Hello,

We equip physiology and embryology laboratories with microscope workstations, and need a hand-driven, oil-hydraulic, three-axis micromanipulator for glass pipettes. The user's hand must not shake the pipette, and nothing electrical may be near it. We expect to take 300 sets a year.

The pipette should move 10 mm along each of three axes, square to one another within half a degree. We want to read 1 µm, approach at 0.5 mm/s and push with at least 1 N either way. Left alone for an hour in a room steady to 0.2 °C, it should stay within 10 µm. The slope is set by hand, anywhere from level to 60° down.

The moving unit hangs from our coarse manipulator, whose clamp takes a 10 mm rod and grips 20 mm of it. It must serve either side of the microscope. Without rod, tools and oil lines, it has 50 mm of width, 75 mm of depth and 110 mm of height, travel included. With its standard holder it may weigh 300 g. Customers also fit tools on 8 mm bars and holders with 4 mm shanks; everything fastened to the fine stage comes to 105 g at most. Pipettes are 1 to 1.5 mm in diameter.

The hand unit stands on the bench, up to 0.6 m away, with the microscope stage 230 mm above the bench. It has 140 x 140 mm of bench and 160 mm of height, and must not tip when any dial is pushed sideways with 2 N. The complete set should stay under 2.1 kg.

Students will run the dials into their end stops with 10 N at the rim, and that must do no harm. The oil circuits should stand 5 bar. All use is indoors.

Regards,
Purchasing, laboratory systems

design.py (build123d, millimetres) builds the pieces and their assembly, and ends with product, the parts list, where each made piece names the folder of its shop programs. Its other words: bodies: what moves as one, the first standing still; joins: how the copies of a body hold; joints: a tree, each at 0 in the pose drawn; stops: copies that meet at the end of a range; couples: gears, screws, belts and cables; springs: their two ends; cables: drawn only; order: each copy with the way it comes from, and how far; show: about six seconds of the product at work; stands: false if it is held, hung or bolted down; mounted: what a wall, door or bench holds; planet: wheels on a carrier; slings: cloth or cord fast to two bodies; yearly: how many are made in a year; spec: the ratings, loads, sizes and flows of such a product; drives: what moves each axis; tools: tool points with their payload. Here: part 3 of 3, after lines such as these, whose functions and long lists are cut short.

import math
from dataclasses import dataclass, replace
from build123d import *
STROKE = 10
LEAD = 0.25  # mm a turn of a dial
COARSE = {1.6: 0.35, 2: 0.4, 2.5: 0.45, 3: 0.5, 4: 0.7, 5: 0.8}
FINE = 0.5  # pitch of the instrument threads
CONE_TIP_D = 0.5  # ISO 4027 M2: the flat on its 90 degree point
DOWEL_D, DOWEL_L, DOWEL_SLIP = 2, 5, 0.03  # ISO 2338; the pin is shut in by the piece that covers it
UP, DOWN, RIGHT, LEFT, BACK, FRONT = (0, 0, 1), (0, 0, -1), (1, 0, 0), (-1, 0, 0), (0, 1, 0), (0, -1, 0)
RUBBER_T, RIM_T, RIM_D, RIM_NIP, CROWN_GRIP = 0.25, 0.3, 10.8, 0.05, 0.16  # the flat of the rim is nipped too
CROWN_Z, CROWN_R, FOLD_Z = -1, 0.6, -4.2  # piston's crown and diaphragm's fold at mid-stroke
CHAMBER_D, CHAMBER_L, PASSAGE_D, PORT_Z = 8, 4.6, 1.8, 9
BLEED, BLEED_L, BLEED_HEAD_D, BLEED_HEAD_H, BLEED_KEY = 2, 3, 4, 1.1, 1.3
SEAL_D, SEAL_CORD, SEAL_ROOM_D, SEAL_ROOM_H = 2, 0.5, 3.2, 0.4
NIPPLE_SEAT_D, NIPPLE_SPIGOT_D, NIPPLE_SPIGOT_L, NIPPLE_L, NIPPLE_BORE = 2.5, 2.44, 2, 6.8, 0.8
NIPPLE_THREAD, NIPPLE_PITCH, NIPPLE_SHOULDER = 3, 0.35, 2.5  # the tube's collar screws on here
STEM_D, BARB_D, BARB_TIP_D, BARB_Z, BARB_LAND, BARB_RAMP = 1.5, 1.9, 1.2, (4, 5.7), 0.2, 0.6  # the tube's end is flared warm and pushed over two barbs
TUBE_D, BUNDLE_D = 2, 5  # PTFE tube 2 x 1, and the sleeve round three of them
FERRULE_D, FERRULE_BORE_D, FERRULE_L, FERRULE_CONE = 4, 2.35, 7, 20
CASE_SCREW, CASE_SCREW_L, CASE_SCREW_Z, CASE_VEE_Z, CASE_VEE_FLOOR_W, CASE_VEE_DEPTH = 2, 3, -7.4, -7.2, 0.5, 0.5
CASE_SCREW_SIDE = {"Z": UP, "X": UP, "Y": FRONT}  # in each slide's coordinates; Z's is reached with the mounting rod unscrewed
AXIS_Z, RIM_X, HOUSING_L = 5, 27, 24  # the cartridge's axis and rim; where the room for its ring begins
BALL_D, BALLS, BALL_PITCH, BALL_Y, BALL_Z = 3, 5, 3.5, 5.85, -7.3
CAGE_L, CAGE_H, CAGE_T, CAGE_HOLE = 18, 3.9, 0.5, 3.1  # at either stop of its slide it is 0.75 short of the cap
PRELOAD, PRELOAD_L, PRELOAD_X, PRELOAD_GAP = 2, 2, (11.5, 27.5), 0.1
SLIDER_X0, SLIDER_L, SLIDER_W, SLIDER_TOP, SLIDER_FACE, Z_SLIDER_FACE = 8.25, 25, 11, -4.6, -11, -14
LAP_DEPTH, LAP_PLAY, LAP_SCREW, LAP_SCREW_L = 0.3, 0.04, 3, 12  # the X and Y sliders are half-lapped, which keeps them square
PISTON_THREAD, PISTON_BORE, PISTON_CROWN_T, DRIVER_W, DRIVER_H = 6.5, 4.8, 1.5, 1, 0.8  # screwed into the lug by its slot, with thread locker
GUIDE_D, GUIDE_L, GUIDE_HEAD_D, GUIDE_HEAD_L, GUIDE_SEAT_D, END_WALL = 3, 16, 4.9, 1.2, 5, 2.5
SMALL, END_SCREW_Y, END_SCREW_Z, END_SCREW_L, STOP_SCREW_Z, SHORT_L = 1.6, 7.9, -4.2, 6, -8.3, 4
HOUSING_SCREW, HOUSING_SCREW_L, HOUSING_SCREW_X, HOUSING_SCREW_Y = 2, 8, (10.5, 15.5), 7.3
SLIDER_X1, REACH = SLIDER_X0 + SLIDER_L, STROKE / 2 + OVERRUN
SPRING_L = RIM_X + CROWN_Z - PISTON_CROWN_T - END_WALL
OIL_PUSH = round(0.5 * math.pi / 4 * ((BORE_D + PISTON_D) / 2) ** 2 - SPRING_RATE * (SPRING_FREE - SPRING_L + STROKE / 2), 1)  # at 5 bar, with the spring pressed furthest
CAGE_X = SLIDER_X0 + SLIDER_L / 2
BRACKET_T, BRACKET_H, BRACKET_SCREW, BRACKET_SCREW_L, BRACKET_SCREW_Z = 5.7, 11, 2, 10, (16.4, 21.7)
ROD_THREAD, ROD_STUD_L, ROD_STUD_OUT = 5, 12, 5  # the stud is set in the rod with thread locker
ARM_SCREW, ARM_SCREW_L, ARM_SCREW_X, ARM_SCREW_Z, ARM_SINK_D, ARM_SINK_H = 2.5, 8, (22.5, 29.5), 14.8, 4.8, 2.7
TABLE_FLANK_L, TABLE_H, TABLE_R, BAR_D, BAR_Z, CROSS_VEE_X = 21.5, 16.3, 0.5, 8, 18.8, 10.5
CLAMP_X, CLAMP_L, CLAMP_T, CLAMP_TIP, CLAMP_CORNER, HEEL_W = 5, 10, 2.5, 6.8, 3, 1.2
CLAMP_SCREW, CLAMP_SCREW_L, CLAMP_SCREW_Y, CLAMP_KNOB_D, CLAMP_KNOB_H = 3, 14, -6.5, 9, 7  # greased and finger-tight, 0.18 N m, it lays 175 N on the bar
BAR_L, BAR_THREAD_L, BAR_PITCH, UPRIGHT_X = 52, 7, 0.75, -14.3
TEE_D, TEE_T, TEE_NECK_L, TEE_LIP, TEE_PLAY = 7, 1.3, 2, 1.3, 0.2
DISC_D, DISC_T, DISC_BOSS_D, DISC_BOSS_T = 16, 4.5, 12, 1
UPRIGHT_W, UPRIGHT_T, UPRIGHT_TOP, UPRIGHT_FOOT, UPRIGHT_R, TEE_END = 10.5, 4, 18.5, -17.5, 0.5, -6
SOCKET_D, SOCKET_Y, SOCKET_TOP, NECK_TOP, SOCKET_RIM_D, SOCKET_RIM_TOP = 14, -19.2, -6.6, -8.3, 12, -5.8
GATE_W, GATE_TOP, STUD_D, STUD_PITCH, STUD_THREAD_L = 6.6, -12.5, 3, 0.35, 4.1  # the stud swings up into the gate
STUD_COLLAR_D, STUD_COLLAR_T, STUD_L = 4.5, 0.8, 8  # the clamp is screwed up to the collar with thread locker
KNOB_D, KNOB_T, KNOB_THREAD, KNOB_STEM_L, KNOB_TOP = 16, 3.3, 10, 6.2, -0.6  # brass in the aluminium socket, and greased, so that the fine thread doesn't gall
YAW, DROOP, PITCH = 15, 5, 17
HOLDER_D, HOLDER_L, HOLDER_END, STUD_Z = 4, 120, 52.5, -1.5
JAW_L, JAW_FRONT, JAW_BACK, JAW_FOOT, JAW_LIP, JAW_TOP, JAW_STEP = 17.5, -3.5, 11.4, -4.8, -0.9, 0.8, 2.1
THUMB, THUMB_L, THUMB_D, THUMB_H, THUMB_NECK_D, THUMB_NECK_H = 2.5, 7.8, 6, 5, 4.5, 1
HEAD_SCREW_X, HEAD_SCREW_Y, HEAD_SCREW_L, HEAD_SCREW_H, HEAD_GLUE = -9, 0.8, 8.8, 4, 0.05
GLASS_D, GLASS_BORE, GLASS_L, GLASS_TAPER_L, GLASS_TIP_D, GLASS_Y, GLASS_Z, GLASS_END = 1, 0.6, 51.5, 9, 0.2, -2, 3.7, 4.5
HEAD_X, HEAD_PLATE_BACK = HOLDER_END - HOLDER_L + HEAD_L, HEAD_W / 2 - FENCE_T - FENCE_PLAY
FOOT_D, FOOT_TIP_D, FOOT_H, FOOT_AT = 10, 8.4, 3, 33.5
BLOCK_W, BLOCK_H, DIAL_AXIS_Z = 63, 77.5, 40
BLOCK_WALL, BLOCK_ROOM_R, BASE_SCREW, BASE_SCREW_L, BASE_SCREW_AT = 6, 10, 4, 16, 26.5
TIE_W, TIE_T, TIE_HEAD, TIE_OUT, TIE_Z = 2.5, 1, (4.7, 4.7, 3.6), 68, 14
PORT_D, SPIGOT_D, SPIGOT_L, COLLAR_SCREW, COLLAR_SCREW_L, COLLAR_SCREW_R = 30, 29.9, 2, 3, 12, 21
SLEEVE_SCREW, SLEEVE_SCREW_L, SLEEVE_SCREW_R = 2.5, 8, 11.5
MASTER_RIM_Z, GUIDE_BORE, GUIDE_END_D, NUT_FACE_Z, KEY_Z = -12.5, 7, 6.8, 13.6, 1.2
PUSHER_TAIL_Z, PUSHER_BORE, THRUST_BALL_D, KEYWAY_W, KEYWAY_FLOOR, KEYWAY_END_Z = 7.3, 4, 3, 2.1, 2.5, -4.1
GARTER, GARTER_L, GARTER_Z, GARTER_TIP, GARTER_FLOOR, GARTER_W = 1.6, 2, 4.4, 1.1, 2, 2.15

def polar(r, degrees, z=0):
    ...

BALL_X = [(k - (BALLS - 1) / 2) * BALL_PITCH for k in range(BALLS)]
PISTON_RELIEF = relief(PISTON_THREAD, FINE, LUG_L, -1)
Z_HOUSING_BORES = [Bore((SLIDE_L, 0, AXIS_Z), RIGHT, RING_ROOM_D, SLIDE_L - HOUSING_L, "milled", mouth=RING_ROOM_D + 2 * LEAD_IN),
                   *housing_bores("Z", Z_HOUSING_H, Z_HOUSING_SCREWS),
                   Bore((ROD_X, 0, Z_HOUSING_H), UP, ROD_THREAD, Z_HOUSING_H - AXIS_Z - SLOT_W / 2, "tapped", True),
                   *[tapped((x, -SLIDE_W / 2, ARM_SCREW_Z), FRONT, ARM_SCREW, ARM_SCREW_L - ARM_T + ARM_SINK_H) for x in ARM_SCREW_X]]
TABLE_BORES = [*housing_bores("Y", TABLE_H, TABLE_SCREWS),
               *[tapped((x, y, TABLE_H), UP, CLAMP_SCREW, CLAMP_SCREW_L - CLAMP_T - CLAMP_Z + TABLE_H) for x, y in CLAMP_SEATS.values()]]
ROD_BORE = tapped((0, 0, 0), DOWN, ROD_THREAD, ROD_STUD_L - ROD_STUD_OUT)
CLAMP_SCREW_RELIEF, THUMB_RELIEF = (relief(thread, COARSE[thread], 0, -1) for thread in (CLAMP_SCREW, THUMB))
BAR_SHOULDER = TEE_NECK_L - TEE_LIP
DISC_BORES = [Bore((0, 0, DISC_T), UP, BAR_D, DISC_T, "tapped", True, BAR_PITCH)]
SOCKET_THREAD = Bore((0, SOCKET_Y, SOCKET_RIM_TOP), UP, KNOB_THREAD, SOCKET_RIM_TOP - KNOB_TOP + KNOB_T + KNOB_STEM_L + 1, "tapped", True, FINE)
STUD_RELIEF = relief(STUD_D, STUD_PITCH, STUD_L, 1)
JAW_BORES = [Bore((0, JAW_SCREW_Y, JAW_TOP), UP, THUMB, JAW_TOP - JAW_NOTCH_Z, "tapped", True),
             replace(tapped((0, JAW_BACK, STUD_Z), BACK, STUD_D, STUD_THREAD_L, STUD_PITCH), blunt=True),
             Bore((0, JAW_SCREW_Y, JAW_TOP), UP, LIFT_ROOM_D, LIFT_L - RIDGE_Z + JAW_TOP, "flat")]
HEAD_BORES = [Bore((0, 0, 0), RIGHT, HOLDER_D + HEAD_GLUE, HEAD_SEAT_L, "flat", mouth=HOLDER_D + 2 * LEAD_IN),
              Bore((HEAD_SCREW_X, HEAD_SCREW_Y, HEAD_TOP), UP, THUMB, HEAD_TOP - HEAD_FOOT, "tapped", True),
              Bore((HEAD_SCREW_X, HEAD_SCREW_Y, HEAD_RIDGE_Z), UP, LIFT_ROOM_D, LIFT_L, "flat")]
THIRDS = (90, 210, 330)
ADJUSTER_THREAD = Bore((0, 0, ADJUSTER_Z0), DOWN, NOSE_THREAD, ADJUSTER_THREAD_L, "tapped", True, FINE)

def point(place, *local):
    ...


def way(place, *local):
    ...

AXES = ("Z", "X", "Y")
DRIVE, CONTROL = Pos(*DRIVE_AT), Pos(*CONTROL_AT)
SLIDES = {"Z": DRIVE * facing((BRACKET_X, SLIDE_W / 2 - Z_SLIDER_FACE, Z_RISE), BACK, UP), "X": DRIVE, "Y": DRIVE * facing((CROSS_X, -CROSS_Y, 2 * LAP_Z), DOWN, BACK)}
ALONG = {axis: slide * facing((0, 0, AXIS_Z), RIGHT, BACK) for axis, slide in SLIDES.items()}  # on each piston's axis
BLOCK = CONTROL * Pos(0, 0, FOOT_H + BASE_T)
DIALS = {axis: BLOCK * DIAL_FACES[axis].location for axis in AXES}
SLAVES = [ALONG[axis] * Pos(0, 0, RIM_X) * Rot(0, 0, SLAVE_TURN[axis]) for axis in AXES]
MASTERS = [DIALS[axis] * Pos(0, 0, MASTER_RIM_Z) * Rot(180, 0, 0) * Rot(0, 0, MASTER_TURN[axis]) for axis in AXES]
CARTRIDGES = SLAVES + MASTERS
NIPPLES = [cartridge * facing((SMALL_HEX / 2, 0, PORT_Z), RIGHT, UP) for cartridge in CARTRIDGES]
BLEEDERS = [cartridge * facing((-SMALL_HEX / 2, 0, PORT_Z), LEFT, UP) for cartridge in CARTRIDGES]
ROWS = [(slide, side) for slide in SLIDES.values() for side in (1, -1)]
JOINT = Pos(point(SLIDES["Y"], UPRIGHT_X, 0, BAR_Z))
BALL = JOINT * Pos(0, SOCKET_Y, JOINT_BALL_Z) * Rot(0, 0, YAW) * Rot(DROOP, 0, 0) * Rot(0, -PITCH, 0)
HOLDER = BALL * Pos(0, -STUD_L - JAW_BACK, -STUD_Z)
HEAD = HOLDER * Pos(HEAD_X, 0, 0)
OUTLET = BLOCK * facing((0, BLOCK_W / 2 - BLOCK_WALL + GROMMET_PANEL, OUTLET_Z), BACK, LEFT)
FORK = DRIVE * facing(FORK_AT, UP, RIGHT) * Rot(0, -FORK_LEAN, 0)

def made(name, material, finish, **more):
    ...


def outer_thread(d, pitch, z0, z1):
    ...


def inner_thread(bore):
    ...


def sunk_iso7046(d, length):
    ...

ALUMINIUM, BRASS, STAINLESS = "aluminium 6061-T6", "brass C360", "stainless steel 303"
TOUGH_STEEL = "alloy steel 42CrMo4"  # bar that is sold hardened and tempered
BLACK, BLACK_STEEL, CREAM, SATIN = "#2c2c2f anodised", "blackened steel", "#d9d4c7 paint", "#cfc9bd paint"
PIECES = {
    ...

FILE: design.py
    **made("Piston", BRASS, "brass", threads=[outer_thread(PISTON_THREAD, FINE, 0, PISTON_RELIEF[1])]),
    **made("Guide rod", STAINLESS, "stainless steel"), **made("Return spring", "spring steel", "steel"),
    **made("Z housing", ALUMINIUM, BLACK, threads=[inner_thread(bore) for bore in Z_HOUSING_BORES if bore.kind == "tapped"]), **made("X housing", ALUMINIUM, BLACK),
    **made("Tool table", ALUMINIUM, BLACK, threads=[inner_thread(bore) for bore in TABLE_BORES if bore.kind == "tapped"]), **made("Side arm", ALUMINIUM, BLACK),
    **made("Mounting rod", STAINLESS, "stainless steel", threads=[inner_thread(ROD_BORE)]),
    **made("Clamp plate", TOUGH_STEEL, BLACK_STEEL),
    **made("Clamp screw", BRASS, "chrome", threads=[outer_thread(CLAMP_SCREW, COARSE[CLAMP_SCREW], -CLAMP_SCREW_L, CLAMP_SCREW_RELIEF[1])]),
    **made("Fixing bar", STAINLESS, "stainless steel", threads=[outer_thread(BAR_D, BAR_PITCH, BAR_SHOULDER, BAR_THREAD_L)]),
    **made("Lock disc", ALUMINIUM, SATIN, threads=[inner_thread(DISC_BORES[0])]), **made("Upright", ALUMINIUM, SATIN, threads=[inner_thread(SOCKET_THREAD)]),
    **made("Pressure pad", BRASS, "brass"), **made("Lock knob", BRASS, SATIN, threads=[outer_thread(KNOB_THREAD, FINE, 0, KNOB_STEM_L - 1)]),
    **made("Ball stud", TOUGH_STEEL, "nickel", threads=[outer_thread(STUD_D, STUD_PITCH, STUD_RELIEF[2], STUD_L + STUD_THREAD_L)]),

    **made("Bar clamp", ALUMINIUM, BLACK, threads=[inner_thread(bore) for bore in JAW_BORES if bore.kind == "tapped"]),
    **made("Bar plate", "stainless spring steel 301", "stainless steel"),
    **made("Thumb screw", BRASS, "chrome", threads=[outer_thread(THUMB, COARSE[THUMB], -THUMB_L, THUMB_RELIEF[1])]),
    **made("Holder bar", STAINLESS, "stainless steel"), **made("Pipette head", "acrylic", "clear", threads=[inner_thread(HEAD_BORES[1])]),
    **made("Pipette plate", "PC", "clear"), **made("Lifting spring", "stainless steel 304", "stainless steel"),
    **made("Adjusting ring", BRASS, "brass", threads=[inner_thread(ADJUSTER_THREAD)]), **made("Key pin", STAINLESS, "stainless steel"),
    **made("Pipette screw", BRASS, "chrome", threads=[outer_thread(THUMB, COARSE[THUMB], -HEAD_SCREW_L, THUMB_RELIEF[1])]),
    "Pipette": {"bought": "glass micropipette, 1 mm", "material": "glass", "finish": "clear", "grams": 0.05, "prop": True},
    "Diaphragm": {"bought": "top-hat rolling diaphragm 9 x 7 x 9 with a beaded rim, nitrile on polyester cloth", "material": "rubber NBR", "finish": "black rubber", "grams": 0.1},
    "Bleed seal": {"bought": f"ORING {SEAL_D}x{SEAL_CORD}", "material": "rubber NBR"},
    "Bleed screw": {"bought": f"ultra-low-head socket screw M{BLEED}x{BLEED_L}", "material": "stainless steel", "finish": "stainless steel", "grams": 0.1,
                    "threads": [outer_thread(BLEED, COARSE[BLEED], 0, -BLEED_L)]},
    "Case screw": {"bought": f"cone-point set screw ISO 4027 M{CASE_SCREW}x{CASE_SCREW_L}", "material": "steel", "finish": BLACK_STEEL, "grams": 0.05,
                   "threads": [outer_thread(CASE_SCREW, COARSE[CASE_SCREW], 0, (CASE_SCREW - CONE_TIP_D) / 2 - CASE_SCREW_L)]},
    "Ball": {"bought": f"BALL {BALL_D}"}, "Thrust ball": {"bought": f"BALL {THRUST_BALL_D}"},
    "Bracket dowel": {"bought": f"ISO2338 {DOWEL_D}x{DOWEL_L}"},
    "Foot": {"bought": f"FOOT {FOOT_D}x{FOOT_H}", "finish": "grey rubber"},
    "Grommet": {"bought": "rubber grommet for an 8 mm hole, 8 x 5, 1.5 mm panel", "material": "rubber", "finish": "black rubber", "grams": 0.5},
    "Cable tie": {"bought": "cable tie 2.5 x 100, nylon, 80 N", "material": "pa66", "finish": "natural white nylon", "grams": 0.3, "flexible": True},
    "Slider cap screw": sunk_iso7046(SMALL, SHORT_L), "Bracket screw": sunk_iso7046(BRACKET_SCREW, BRACKET_SCREW_L),
    **{name: {"bought": f"{standard} M{d}x{length}", "finish": BLACK_STEEL} for name, standard, d, length in (
        ("Base screw", "ISO10642", BASE_SCREW, BASE_SCREW_L), ("Lap screw", "ISO10642", LAP_SCREW, LAP_SCREW_L),
        ("Collar screw", "ISO4762", COLLAR_SCREW, COLLAR_SCREW_L), ("Sleeve screw", "ISO4762", SLEEVE_SCREW, SLEEVE_SCREW_L),
        ("Housing screw", "ISO4762", HOUSING_SCREW, HOUSING_SCREW_L), ("Arm screw", "ISO4762", ARM_SCREW, ARM_SCREW_L),
        ("End plate screw", "ISO7045", SMALL, END_SCREW_L), ("Stop screw", "ISO7045", SMALL, SHORT_L), ("Rail stop screw", "ISO7045", SMALL, SHORT_L),
        ("Preload screw", "ISO4026", PRELOAD, PRELOAD_L), ("Garter screw", "ISO4026", GARTER, GARTER_L), ("Rod stud", "ISO4026", ROD_THREAD, ROD_STUD_L))},
}


def copies(name, each, k):
    """The copies of a piece that belong to the k-th slide, dial or cartridge, which has `each` of them."""
    return [f"{name}-{each * k + n + 1}" for n in range(each)]


def ones(k, *names):
    return [f"{name}-{k + 1}" for name in names]


HOUSINGS = ("Z housing-1", "X housing-1", "Tool table-1")
HOUSING_SCREWS = (copies("Housing screw", 4, 0), copies("Housing screw", 2, 2), copies("Housing screw", 2, 3))


def cartridge(k):
    return ones(k, "Cartridge case", "Cartridge body", "Screw ring", "Nipple", "Tube collar", "Bleed seal", "Bleed screw", "Case screw")


def inner_half(k):
    pairs = [copy for name in ("Inner rail", "Slider cap", "Slider cap screw") for copy in copies(name, 2, k)]
    return [f"{AXES[k]} slider-1", *ones(k, "Piston", "Diaphragm"), *pairs]


def outer_half(k):
    pairs = [copy for name in ("Outer rail", "Preload screw", "End plate screw", "Rail stop", "Rail stop screw") for copy in copies(name, 2, k)]
    return [*ones(k, "Outer slider", "End plate", "Stop screw", "Guide rod", "Return spring"), *pairs, HOUSINGS[k], *HOUSING_SCREWS[k], *cartridge(k)]


BODIES = {
    "frame": outer_half(0),
    "Z stage": [*inner_half(0), *outer_half(1), "Bracket dowel-1", "Bracket screw-1", "Bracket screw-2"],
    "X stage": [*inner_half(1), *inner_half(2), "Lap screw-1"],
    "Y stage": [*outer_half(2), *ones(0, "Clamp plate", "Clamp screw")],
    "fixing bar": ones(0, "Fixing bar", "Lock disc"),
    "upright": ["Upright-1"],
    "lock knob": ones(0, "Lock knob", "Pressure pad"),
    "bar clamp": ones(0, "Ball stud", "Bar clamp", "Lifting spring", "Bar plate", "Thumb screw"),
    "holder": [*ones(0, "Holder bar", "Pipette head", "Pipette", "Pipette plate", "Pipette screw"), "Lifting spring-2"],
    **{f"{axis} dial": ones(k, "Spindle", "Dial", "Dial knob") for k, axis in enumerate(AXES)},
    **{f"{axis} pusher": ones(k, "Pusher", "Thrust ball", "Garter screw") for k, axis in enumerate(AXES)},
    **{f"cage {n + 1}": [*ones(n, "Ball cage"), *copies("Ball", BALLS, n)[1:]] for n in range(len(ROWS))},
    **{f"ball {n + 1}": copies("Ball", BALLS, n)[:1] for n in range(len(ROWS))},
}
OUTER_BODY, INNER_BODY = {"Z": "frame", "X": "Z stage", "Y": "Y stage"}, {"Z": "Z stage", "X": "X stage", "Y": "X stage"}
CARRIER = {"Z": "frame", "X": "Z stage", "Y": "X stage"}
# Each slide counts toward where the spring takes it, as the dial is backed off; on Y it is the outer slider that moves.
TRAVEL = {axis: way(SLIDES[axis], *(LEFT if axis == "Y" else RIGHT)) for axis in AXES}
HALF, HALF_TURNS, FEED = STROKE / 2, 360 * STROKE / 2 / LEAD, LEAD / 360
BALL_SPIN = math.degrees(math.sqrt(2) / BALL_D)  # for each mm of a slide
JOINTS = [
    *[{"name": axis, "type": "slide", "on": CARRIER[axis], "moves": f"{axis} stage", "at": point(SLIDES[axis], RIM_X, 0, AXIS_Z), "axis": TRAVEL[axis], "range": [-HALF, HALF]}
      for axis in AXES],
    *[{"name": f"{axis} pusher", "type": "slide", "on": "frame", "moves": f"{axis} pusher", "at": point(DIALS[axis], 0, 0, KEY_Z), "axis": way(DIALS[axis], *UP),
       "range": [-HALF, HALF]} for axis in AXES],
    *[{"name": f"{axis} dial", "type": "hinge", "on": f"{axis} pusher", "moves": f"{axis} dial", "at": point(DIALS[axis], 0, 0, NUT_FACE_Z), "axis": way(DIALS[axis], *UP),
       "range": [-HALF_TURNS, HALF_TURNS]} for axis in AXES],
    # A cage's range is the room that it has between its slider's caps
    *[{"name": f"cage {n + 1}", "type": "slide", "on": INNER_BODY[AXES[n // 2]], "moves": f"cage {n + 1}", "at": point(slide, CAGE_X, side * BALL_Y, BALL_Z), "axis": way(slide, *RIGHT),
       "range": [SLIDER_X0 - CAGE_X + CAGE_L / 2, SLIDER_X1 - CAGE_X - CAGE_L / 2]} for n, (slide, side) in enumerate(ROWS)],
    *[{"name": f"ball {n + 1}", "type": "hinge", "on": f"cage {n + 1}", "moves": f"ball {n + 1}", "at": point(slide, CAGE_X + BALL_X[0], side * BALL_Y, BALL_Z), "axis": way(slide, 0, 0, side)}
      for n, (slide, side) in enumerate(ROWS)],
    # Set by hand before the work begins, and clamped
    {"name": "fixing bar", "type": "turn-slide", "on": "Y stage", "moves": "fixing bar", "at": point(JOINT, 0, CLAMP_X - UPRIGHT_X, 0), "axis": FRONT,
     "range": {"slide": [UPRIGHT_X + DISC_T, BAR_L + UPRIGHT_X], "turn": [-180, 180]}, "comes_out": True, "holds_by": ["Clamp plate-1", "Fixing bar-1"]},
    {"name": "upright", "type": "slide", "on": "fixing bar", "moves": "upright", "at": point(JOINT), "axis": DOWN,
     "range": [TEE_END, UPRIGHT_TOP + TEE_D / 2], "comes_out": True, "holds_by": ["Lock disc-1", "Upright-1"]},
    {"name": "lock knob", "type": "screw", "on": "upright", "moves": "lock knob", "at": point(JOINT, 0, SOCKET_Y, SOCKET_RIM_TOP), "axis": UP, "pitch": FINE, "range": [0, 9 * 360], "comes_out": True},
    {"name": "ball joint", "type": "ball", "on": "upright", "moves": "bar clamp", "at": point(BALL), "axis": way(BALL, *FRONT),
     "range": {"tilt": [DROOP - 90, DROOP], "lean": [0, 2 * YAW], "turn": [-180, 180]}, "after": {"lock knob": 90}, "holds_by": ["Pressure pad-1", "Ball stud-1"]},
    {"name": "holder", "type": "turn-slide", "on": "bar clamp", "moves": "holder", "at": point(HOLDER), "axis": way(HOLDER, *LEFT),
     "range": {"slide": [HEAD_X + JAW_L / 2, HOLDER_END + JAW_L / 2], "turn": [-180, 180]}, "comes_out": True, "holds_by": ["Bar plate-1", "Holder bar-1"]},
]


def put(names, place, out, travel=20):
    return {"put": names, "from": way(place, *out), "travel": travel}


def cartridge_steps(k):
    """The ring goes on before the nipple is soldered in; diaphragm and case follow when it is cold."""
    place = CARTRIDGES[k]
    return {"group": f"cartridge {k + 1}", "steps": [
        {"put": ones(k, "Cartridge body")}, put(ones(k, "Screw ring"), place, UP), put(ones(k, "Nipple"), NIPPLES[k], UP),
        put(ones(k, "Diaphragm"), place, DOWN), put(ones(k, "Cartridge case"), place, DOWN),
        *[put(ones(k, name), BLEEDERS[k], UP) for name in ("Bleed seal", "Bleed screw")], put(ones(k, "Tube collar"), NIPPLES[k], UP)]}


def slider_steps(k):
    slide, caps, screws = SLIDES[AXES[k]], copies("Slider cap", 2, k), copies("Slider cap screw", 2, k)
    return [put(caps[:1], slide, LEFT), put(screws[:1], slide, LEFT), put(copies("Inner rail", 2, k), slide, RIGHT, 40)]


def slide_steps(k):
    """Everything of a slide that follows its inner slider and rails."""
    slide, pair = SLIDES[AXES[k]], lambda name: copies(name, 2, k)
    cages = [{"group": f"cage {n + 1}", "steps": [{"put": copies("Ball", BALLS, n)}, put(ones(n, "Ball cage"), slide, BACK, 5)]} for n in (2 * k, 2 * k + 1)]
    return [put(ones(k, "Outer slider"), slide, UP, 25), put(pair("Outer rail"), slide, RIGHT, 40),
            *[step for cage in cages for step in (cage, put(["@" + cage["group"]], slide, RIGHT, 40))], put(pair("Preload screw"), slide, BACK),
            put(pair("Slider cap")[1:], slide, RIGHT), put(pair("Slider cap screw")[1:], slide, RIGHT), put(pair("Rail stop"), slide, RIGHT), put(pair("Rail stop screw"), slide, RIGHT),
            put(ones(k, "Piston"), slide, RIGHT, 30), put(ones(k, "Return spring"), slide, LEFT, 30), put(ones(k, "Guide rod"), slide, LEFT, 30),
            put([HOUSINGS[k]], slide, LEFT, 40), put(HOUSING_SCREWS[k], slide, UP, 25),
            put(ones(k, "End plate"), slide, LEFT), put(pair("End plate screw") + ones(k, "Stop screw"), slide, LEFT),
            cartridge_steps(k), put([f"@cartridge {k + 1}"], slide, RIGHT, 25), put(ones(k, "Case screw"), slide, CASE_SCREW_SIDE[AXES[k]])]


def master_steps(k):
    place = DIALS[AXES[k]]
    return [{"group": f"master {k + 1}", "steps": [
        {"put": ones(k, "Sleeve")},
        {"group": f"plunger {k + 1}", "steps": [
            {"put": ones(k, "Pusher")}, *[put(ones(k, name), place, UP) for name in ("Thrust ball", "Spindle")], put(ones(k, "Garter screw"), place, LEFT)]},
        put([f"@plunger {k + 1}"], place, DOWN, 50), put(ones(k, "Key pin"), place, RIGHT), put(ones(k, "Adjusting ring"), place, UP, 30),
        put(ones(k, "Collar"), place, DOWN, 40), put(copies("Sleeve screw", 3, k), place, UP, 30), put(ones(k, "Index plate"), place, BACK),
        cartridge_steps(k + 3), put([f"@cartridge {k + 4}"], place, DOWN, 25), put(ones(k + 3, "Case screw"), place, RIGHT, 30)]},
        put([f"@master {k + 1}"], place, UP, 40), put(copies("Collar screw", 3, k), place, UP, 40), put(ones(k, "Dial"), place, UP, 25), put(ones(k, "Dial knob"), place, UP)]


STUD_SWING = way(Rot(0, 0, YAW), *RIGHT)  # the stud goes in pointing down, and swings up into the gate
# Each circuit, two cartridges and their tube, is filled and bled on the bench. Its master cartridge then goes up through the open block and out of its port, is locked in the sleeve, and
# goes back with it; the bundle is laid in the outlet's slot, and the grommet pushed along it into its hole. Tubes have no step, so cartridges and grommet go in without them
ORDER = [
    {"put": ["Control block-1"]}, put(["Grommet-1"], OUTLET, UP), *[step for k in range(3) for step in master_steps(k)],
    {"put": copies("Cable tie", 2, 0), "in_place": "tied"},
    put(["Base plate-1"], CONTROL, DOWN), put(copies("Base screw", 4, 0), CONTROL, DOWN), put(copies("Foot", 4, 0), CONTROL, DOWN),
    {"group": "drive unit", "steps": [
        {"put": ["Y slider-1"]}, *slider_steps(2), *slide_steps(2),
        put(["X slider-1"], DRIVE, UP), put(["Lap screw-1"], DRIVE, UP), *slider_steps(1), *slide_steps(1),
        {"group": "Z slide", "steps": [{"put": ["Z slider-1"]}, put(["Bracket dowel-1"], DRIVE, FRONT), *slider_steps(0), *slide_steps(0)]},
        put(["@Z slide"], DRIVE, BACK), put(copies("Bracket screw", 2, 0), DRIVE, FRONT),
        put(["Side arm-1"], DRIVE, LEFT), put(copies("Arm screw", 2, 0), DRIVE, LEFT),
        {"group": "rod", "steps": [{"put": ["Mounting rod-1"]}, put(["Rod stud-1"], DRIVE, FRONT)]}, put(["@rod"], DRIVE, BACK),
        {"group": "ball joint", "steps": [
            {"put": ["Upright-1"]}, {"group": "bar", "steps": [{"put": ["Fixing bar-1"]}, put(["Lock disc-1"], DRIVE, FRONT)]}, put(["@bar"], DRIVE, UP, 30),
            {"put": ["Ball stud-1"], "turn": {"at": point(BALL), "axis": STUD_SWING, "angle": 90 - DROOP}, "from": UP, "travel": 40},
            put(["Pressure pad-1"], DRIVE, UP, 30), put(["Lock knob-1"], DRIVE, UP, 30), put(["Bar clamp-1"], HOLDER, FRONT)]},
        put(["@ball joint"], DRIVE, DOWN, 10), put(["Clamp plate-1"], DRIVE, DOWN), put(["Clamp screw-1"], DRIVE, DOWN),
        {"group": "pipette holder", "steps": [
            {"put": ["Holder bar-1"]}, put(["Pipette head-1"], HOLDER, LEFT), *[put([name], HOLDER, UP) for name in ("Pipette-1", "Lifting spring-2", "Pipette plate-1", "Pipette screw-1")]]},
        *[put([name], HOLDER, UP, 9) for name in ("@pipette holder", "Lifting spring-1", "Bar plate-1", "Thumb screw-1")]]},
    put(["@drive unit"], DRIVE, FRONT, 50), {"put": ["Cable tie-3"], "in_place": "tied"},
]


# Three closed circuits of light mineral oil, 0.19 to 0.36 MPa: each tube joins a dial's cartridge to its slide's, 1:1. There are no electrics.
def run(place, *stations):
    return [(point(place, *at), way(place, *Vector(heading).normalized())) for at, heading in stations]


def in_bundle(stations, k):
    """The k-th of three tubes that lie side by side along the stations."""
    beside = lambda at, heading: Plane(at, x_dir=Vector(heading).cross(Vector(UP)), z_dir=heading).from_local_coords(polar(TUBE_D / math.sqrt(3), THIRDS[k]))
    return [["frame", [round(v, 2) for v in beside(at, heading)], heading] for at, heading in stations]


def tube_end(k, body, sense):
    return [[body, point(NIPPLES[k], 0, 0, z), way(NIPPLES[k], 0, 0, sense)] for z in (NIPPLE_SHOULDER, FERRULE_L + TUBE_D / 2)][::sense]


BENCH = BUNDLE_D / 2 + 0.5
SLEEVED = [*run(OUTLET, ((0, 0, -10), UP), ((0, 0, 6), UP)),
           *run(CONTROL, *[((0, BLOCK_W / 2 + TIE_OUT + y, TIE_Z), BACK) for y in (-4, 4)], ((0, 155, TIE_Z), BACK), ((55, 205, BENCH), RIGHT), ((335, 125, BENCH), (1, -0.35, 0))),
           *run(DRIVE, ((105, 150, -175), (0.3, -0.75, 0.6)), ((85, 72, -95), (-0.4, -0.3, 0.87))), *run(FORK, ((0, 0, -18), UP), ((0, 0, 0), UP))]
# In the block each tube makes a loop, clear of the bleed screws
IN_BLOCK = {"Z": run(BLOCK, ((9, -20, 56), RIGHT), ((18, -19, 46), DOWN), ((18, -17, 21), (0, 0.2, -1)), ((16, -5, 8), (-0.4, 1, -0.1)), ((5, 7, 9), (-0.6, 0.8, 0.2))),
            "X": run(BLOCK, ((10, 12, 56), BACK), ((10, 21, 47), DOWN), ((10, 12, 32), (0, -1, -0.6)), ((8, 0, 22), (-0.3, 0, -1)), ((2, 8, 13), (-0.4, 1, -0.2))),
            "Y": run(BLOCK, ((-12, -10, 56), LEFT), ((-21, -10, 47), DOWN), ((-18, -9, 26), (0.3, 0.1, -1)), ((-6, 3, 12), (0.5, 0.8, -0.3)))}
LOOPS = {"Z": [("frame", *station) for station in run(DRIVE, ((28, 58, 0), (-0.55, 0, 0.83)), ((14, 57, 16), (-0.8, -0.1, 0.55)), ((4, 49, 29), (-0.2, -0.5, 0.85)))],
         "X": [("frame", *station) for station in run(DRIVE, ((35, 51, -10), (0, -0.7, 0.7)), ((35, 36, -1), (0, -1, 0.1)))],
         "Y": [("frame", *run(DRIVE, ((24, 50, -17), (-1, -0.2, 0)))[0]),
               *[("Y stage", *station) for station in run(DRIVE, ((-6, 40, -26), (-0.6, -0.5, -0.6)), ((-3, 25, -42), (0.8, -0.5, -0.3)))]]}
TUBES = [{"d": TUBE_D, "finish": "#dfe5e4 plastic",
          "through": [*tube_end(k + 3, "frame", 1), *[["frame", *station] for station in IN_BLOCK[axis]], *in_bundle(SLEEVED, k),
                      *map(list, LOOPS[axis]), *tube_end(k, OUTER_BODY[axis], -1)]} for k, axis in enumerate(AXES)]

OIL = [{"d": NIPPLE_BORE, "finish": "#e8d9a0 plastic",
        "through": [[f"{axis} pusher", point(MASTERS[k], 0, 0, CROWN_Z + RUBBER_T), way(MASTERS[k], *UP)], ["frame", point(MASTERS[k], 0, 0, PORT_Z - 1), way(MASTERS[k], *UP)],
                    ["frame", point(NIPPLES[k + 3], 0, 0, -NIPPLE_SPIGOT_L), way(NIPPLES[k + 3], *UP)], *TUBES[k]["through"],
                    [OUTER_BODY[axis], point(NIPPLES[k], 0, 0, -NIPPLE_SPIGOT_L), way(NIPPLES[k], *DOWN)], [OUTER_BODY[axis], point(SLAVES[k], 0, 0, PORT_Z - 1), way(SLAVES[k], *DOWN)],
                    [INNER_BODY[axis], point(SLAVES[k], 0, 0, CROWN_Z + RUBBER_T), way(SLAVES[k], *DOWN)]]} for k, axis in enumerate(AXES)]

product = {
    "name": "Three-axis oil-hydraulic micromanipulator",
    "yearly": 300,
    "pieces": PIECES,
    "bodies": BODIES,
    "joins": [*[[f"Foot-{n + 1}", "Base plate-1", "glue"] for n in range(4)], ["Grommet-1", "Control block-1", "snap"],
              *[[*ones(k, "Index plate", "Collar"), "glue"] for k in range(3)],
              *[[*ones(k, "Nipple", "Cartridge body"), "solder"] for k in range(6)],
              *[[rail, seat, "glue"] for k, axis in enumerate(AXES) for name, seat in (("Outer rail", f"Outer slider-{k + 1}"), ("Inner rail", f"{axis} slider-1")) for rail in copies(name, 2, k)],
              *[[*ones(k, *pair), "glue"] for k in range(3) for pair in (("Garter screw", "Pusher"), ("Dial knob", "Spindle"), ("Adjusting ring", "Sleeve"))],  # thread locker
              *[[*ones(k, "Case screw"), seat, "glue"] for k, seat in enumerate([*HOUSINGS, *copies("Sleeve", 3, 0)])],  # thread locker
              ["Holder bar-1", "Pipette head-1", "glue"]],
    "joints": JOINTS,
    "stops": [{"joint": f"{axis} pusher", "at": at, "between": ones(k, name, "Sleeve")} for k, axis in enumerate(AXES) for at, name in ((-HALF, "Dial"), (HALF, "Spindle"))],
    "couples": [*[{"follows": f"{axis} pusher", "drive": f"{axis} dial", "ratio": FEED, "between": ones(k, "Sleeve", "Spindle")} for k, axis in enumerate(AXES)],
                *[{"follows": axis, "drive": f"{axis} pusher", "ratio": 1, "cable": True} for k, axis in enumerate(AXES)],
                # The balls roll between the rails, so that a cage falls behind its inner slider by half the travel
                *[{"follows": f"{joint} {n + 1}", "drive": AXES[n // 2], "ratio": ratio, "between": [f"Ball-{BALLS * n + 1}", f"{track}-{n + 1}"], "friction": True, "planet": True}
                  for n in range(len(ROWS)) for joint, ratio, track in (("cage", -0.5, "Outer rail"), ("ball", BALL_SPIN, "Inner rail"))]],
    # Each slave cartridge is a single-acting cylinder of 50 mm2, fed by hand at two turns a second. At 5 bar it pushes 7 N more than its spring; it is rated by this, the weaker way,
    # with the spring pressed furthest. Nothing limits the hand: as with a micrometer, a blocked slide must not be forced.
    "drives": [{"joint": axis, "by": ones(k, "Cartridge case", "Piston"), "rated": OIL_PUSH, "peak": OIL_PUSH, "speed": 0.5} for k, axis in enumerate(AXES)],
    # A diaphragm is coated cloth that rolls between its case and its piston
    "slings": [*[[f"Diaphragm-{k + 1}", OUTER_BODY[axis], INNER_BODY[axis]] for k, axis in enumerate(AXES)], *[[f"Diaphragm-{k + 4}", "frame", f"{axis} pusher"] for k, axis in enumerate(AXES)]],
    "springs": [{"copy": f"Return spring-{k + 1}", "from": [OUTER_BODY[axis], point(ALONG[axis], 0, 0, END_WALL)], "to": [INNER_BODY[axis], point(ALONG[axis], 0, 0, END_WALL + SPRING_L)]}
                for k, axis in enumerate(AXES)],
    "cables": [*TUBES, *OIL, {"d": BUNDLE_D, "finish": "#e4e7e6 plastic", "through": [["frame", *station] for station in SLEEVED]}],
    "order": ORDER,
    "show": [{"move": {"Z dial": HALF_TURNS}, "seconds": 1}, {"move": {"X dial": HALF_TURNS}, "seconds": 1}, {"move": {"Y dial": -HALF_TURNS}, "seconds": 1},
             {"move": {"Z dial": -HALF_TURNS, "Y dial": HALF_TURNS}, "seconds": 1.5}, {"move": {"X dial": -HALF_TURNS}, "seconds": 1.5},
             {"move": {"Z dial": 0, "X dial": 0, "Y dial": 0}, "seconds": 1}],
    "tools": [{"on": "Pipette-1", "at": point(HEAD, GLASS_END - GLASS_L, GLASS_Y, GLASS_Z), "payload_kg": 0.053}],  # the heaviest tool, 105 g, less the 52 g that are fitted
    "stands": False,
    # Only the rod is held, by a coarse manipulator; the control unit stands free on its feet
    "mounted": ["Mounting rod-1", *copies("Foot", 4, 0)],
    "spec": {"grams": 1830,  # control unit 1600, drive unit 180, ball joint 42, holder 10
             "work": [{"drive": f"{axis} dial", "by": "finger", "out": axis, "travel": STROKE, "newtons": 1} for axis in AXES],
             "loads": [{"in": "Cartridge body-1", "bar": 5}],
             "flows": [{"of": "oil", "bar": 4, "in": point(NIPPLES[k], 0, 0, BARB_Z[1]), "out": point(CARTRIDGES[k], 0, 0, CHAMBER_L / 2), "bore": 0.8 * NIPPLE_BORE} for k in range(6)]},
}
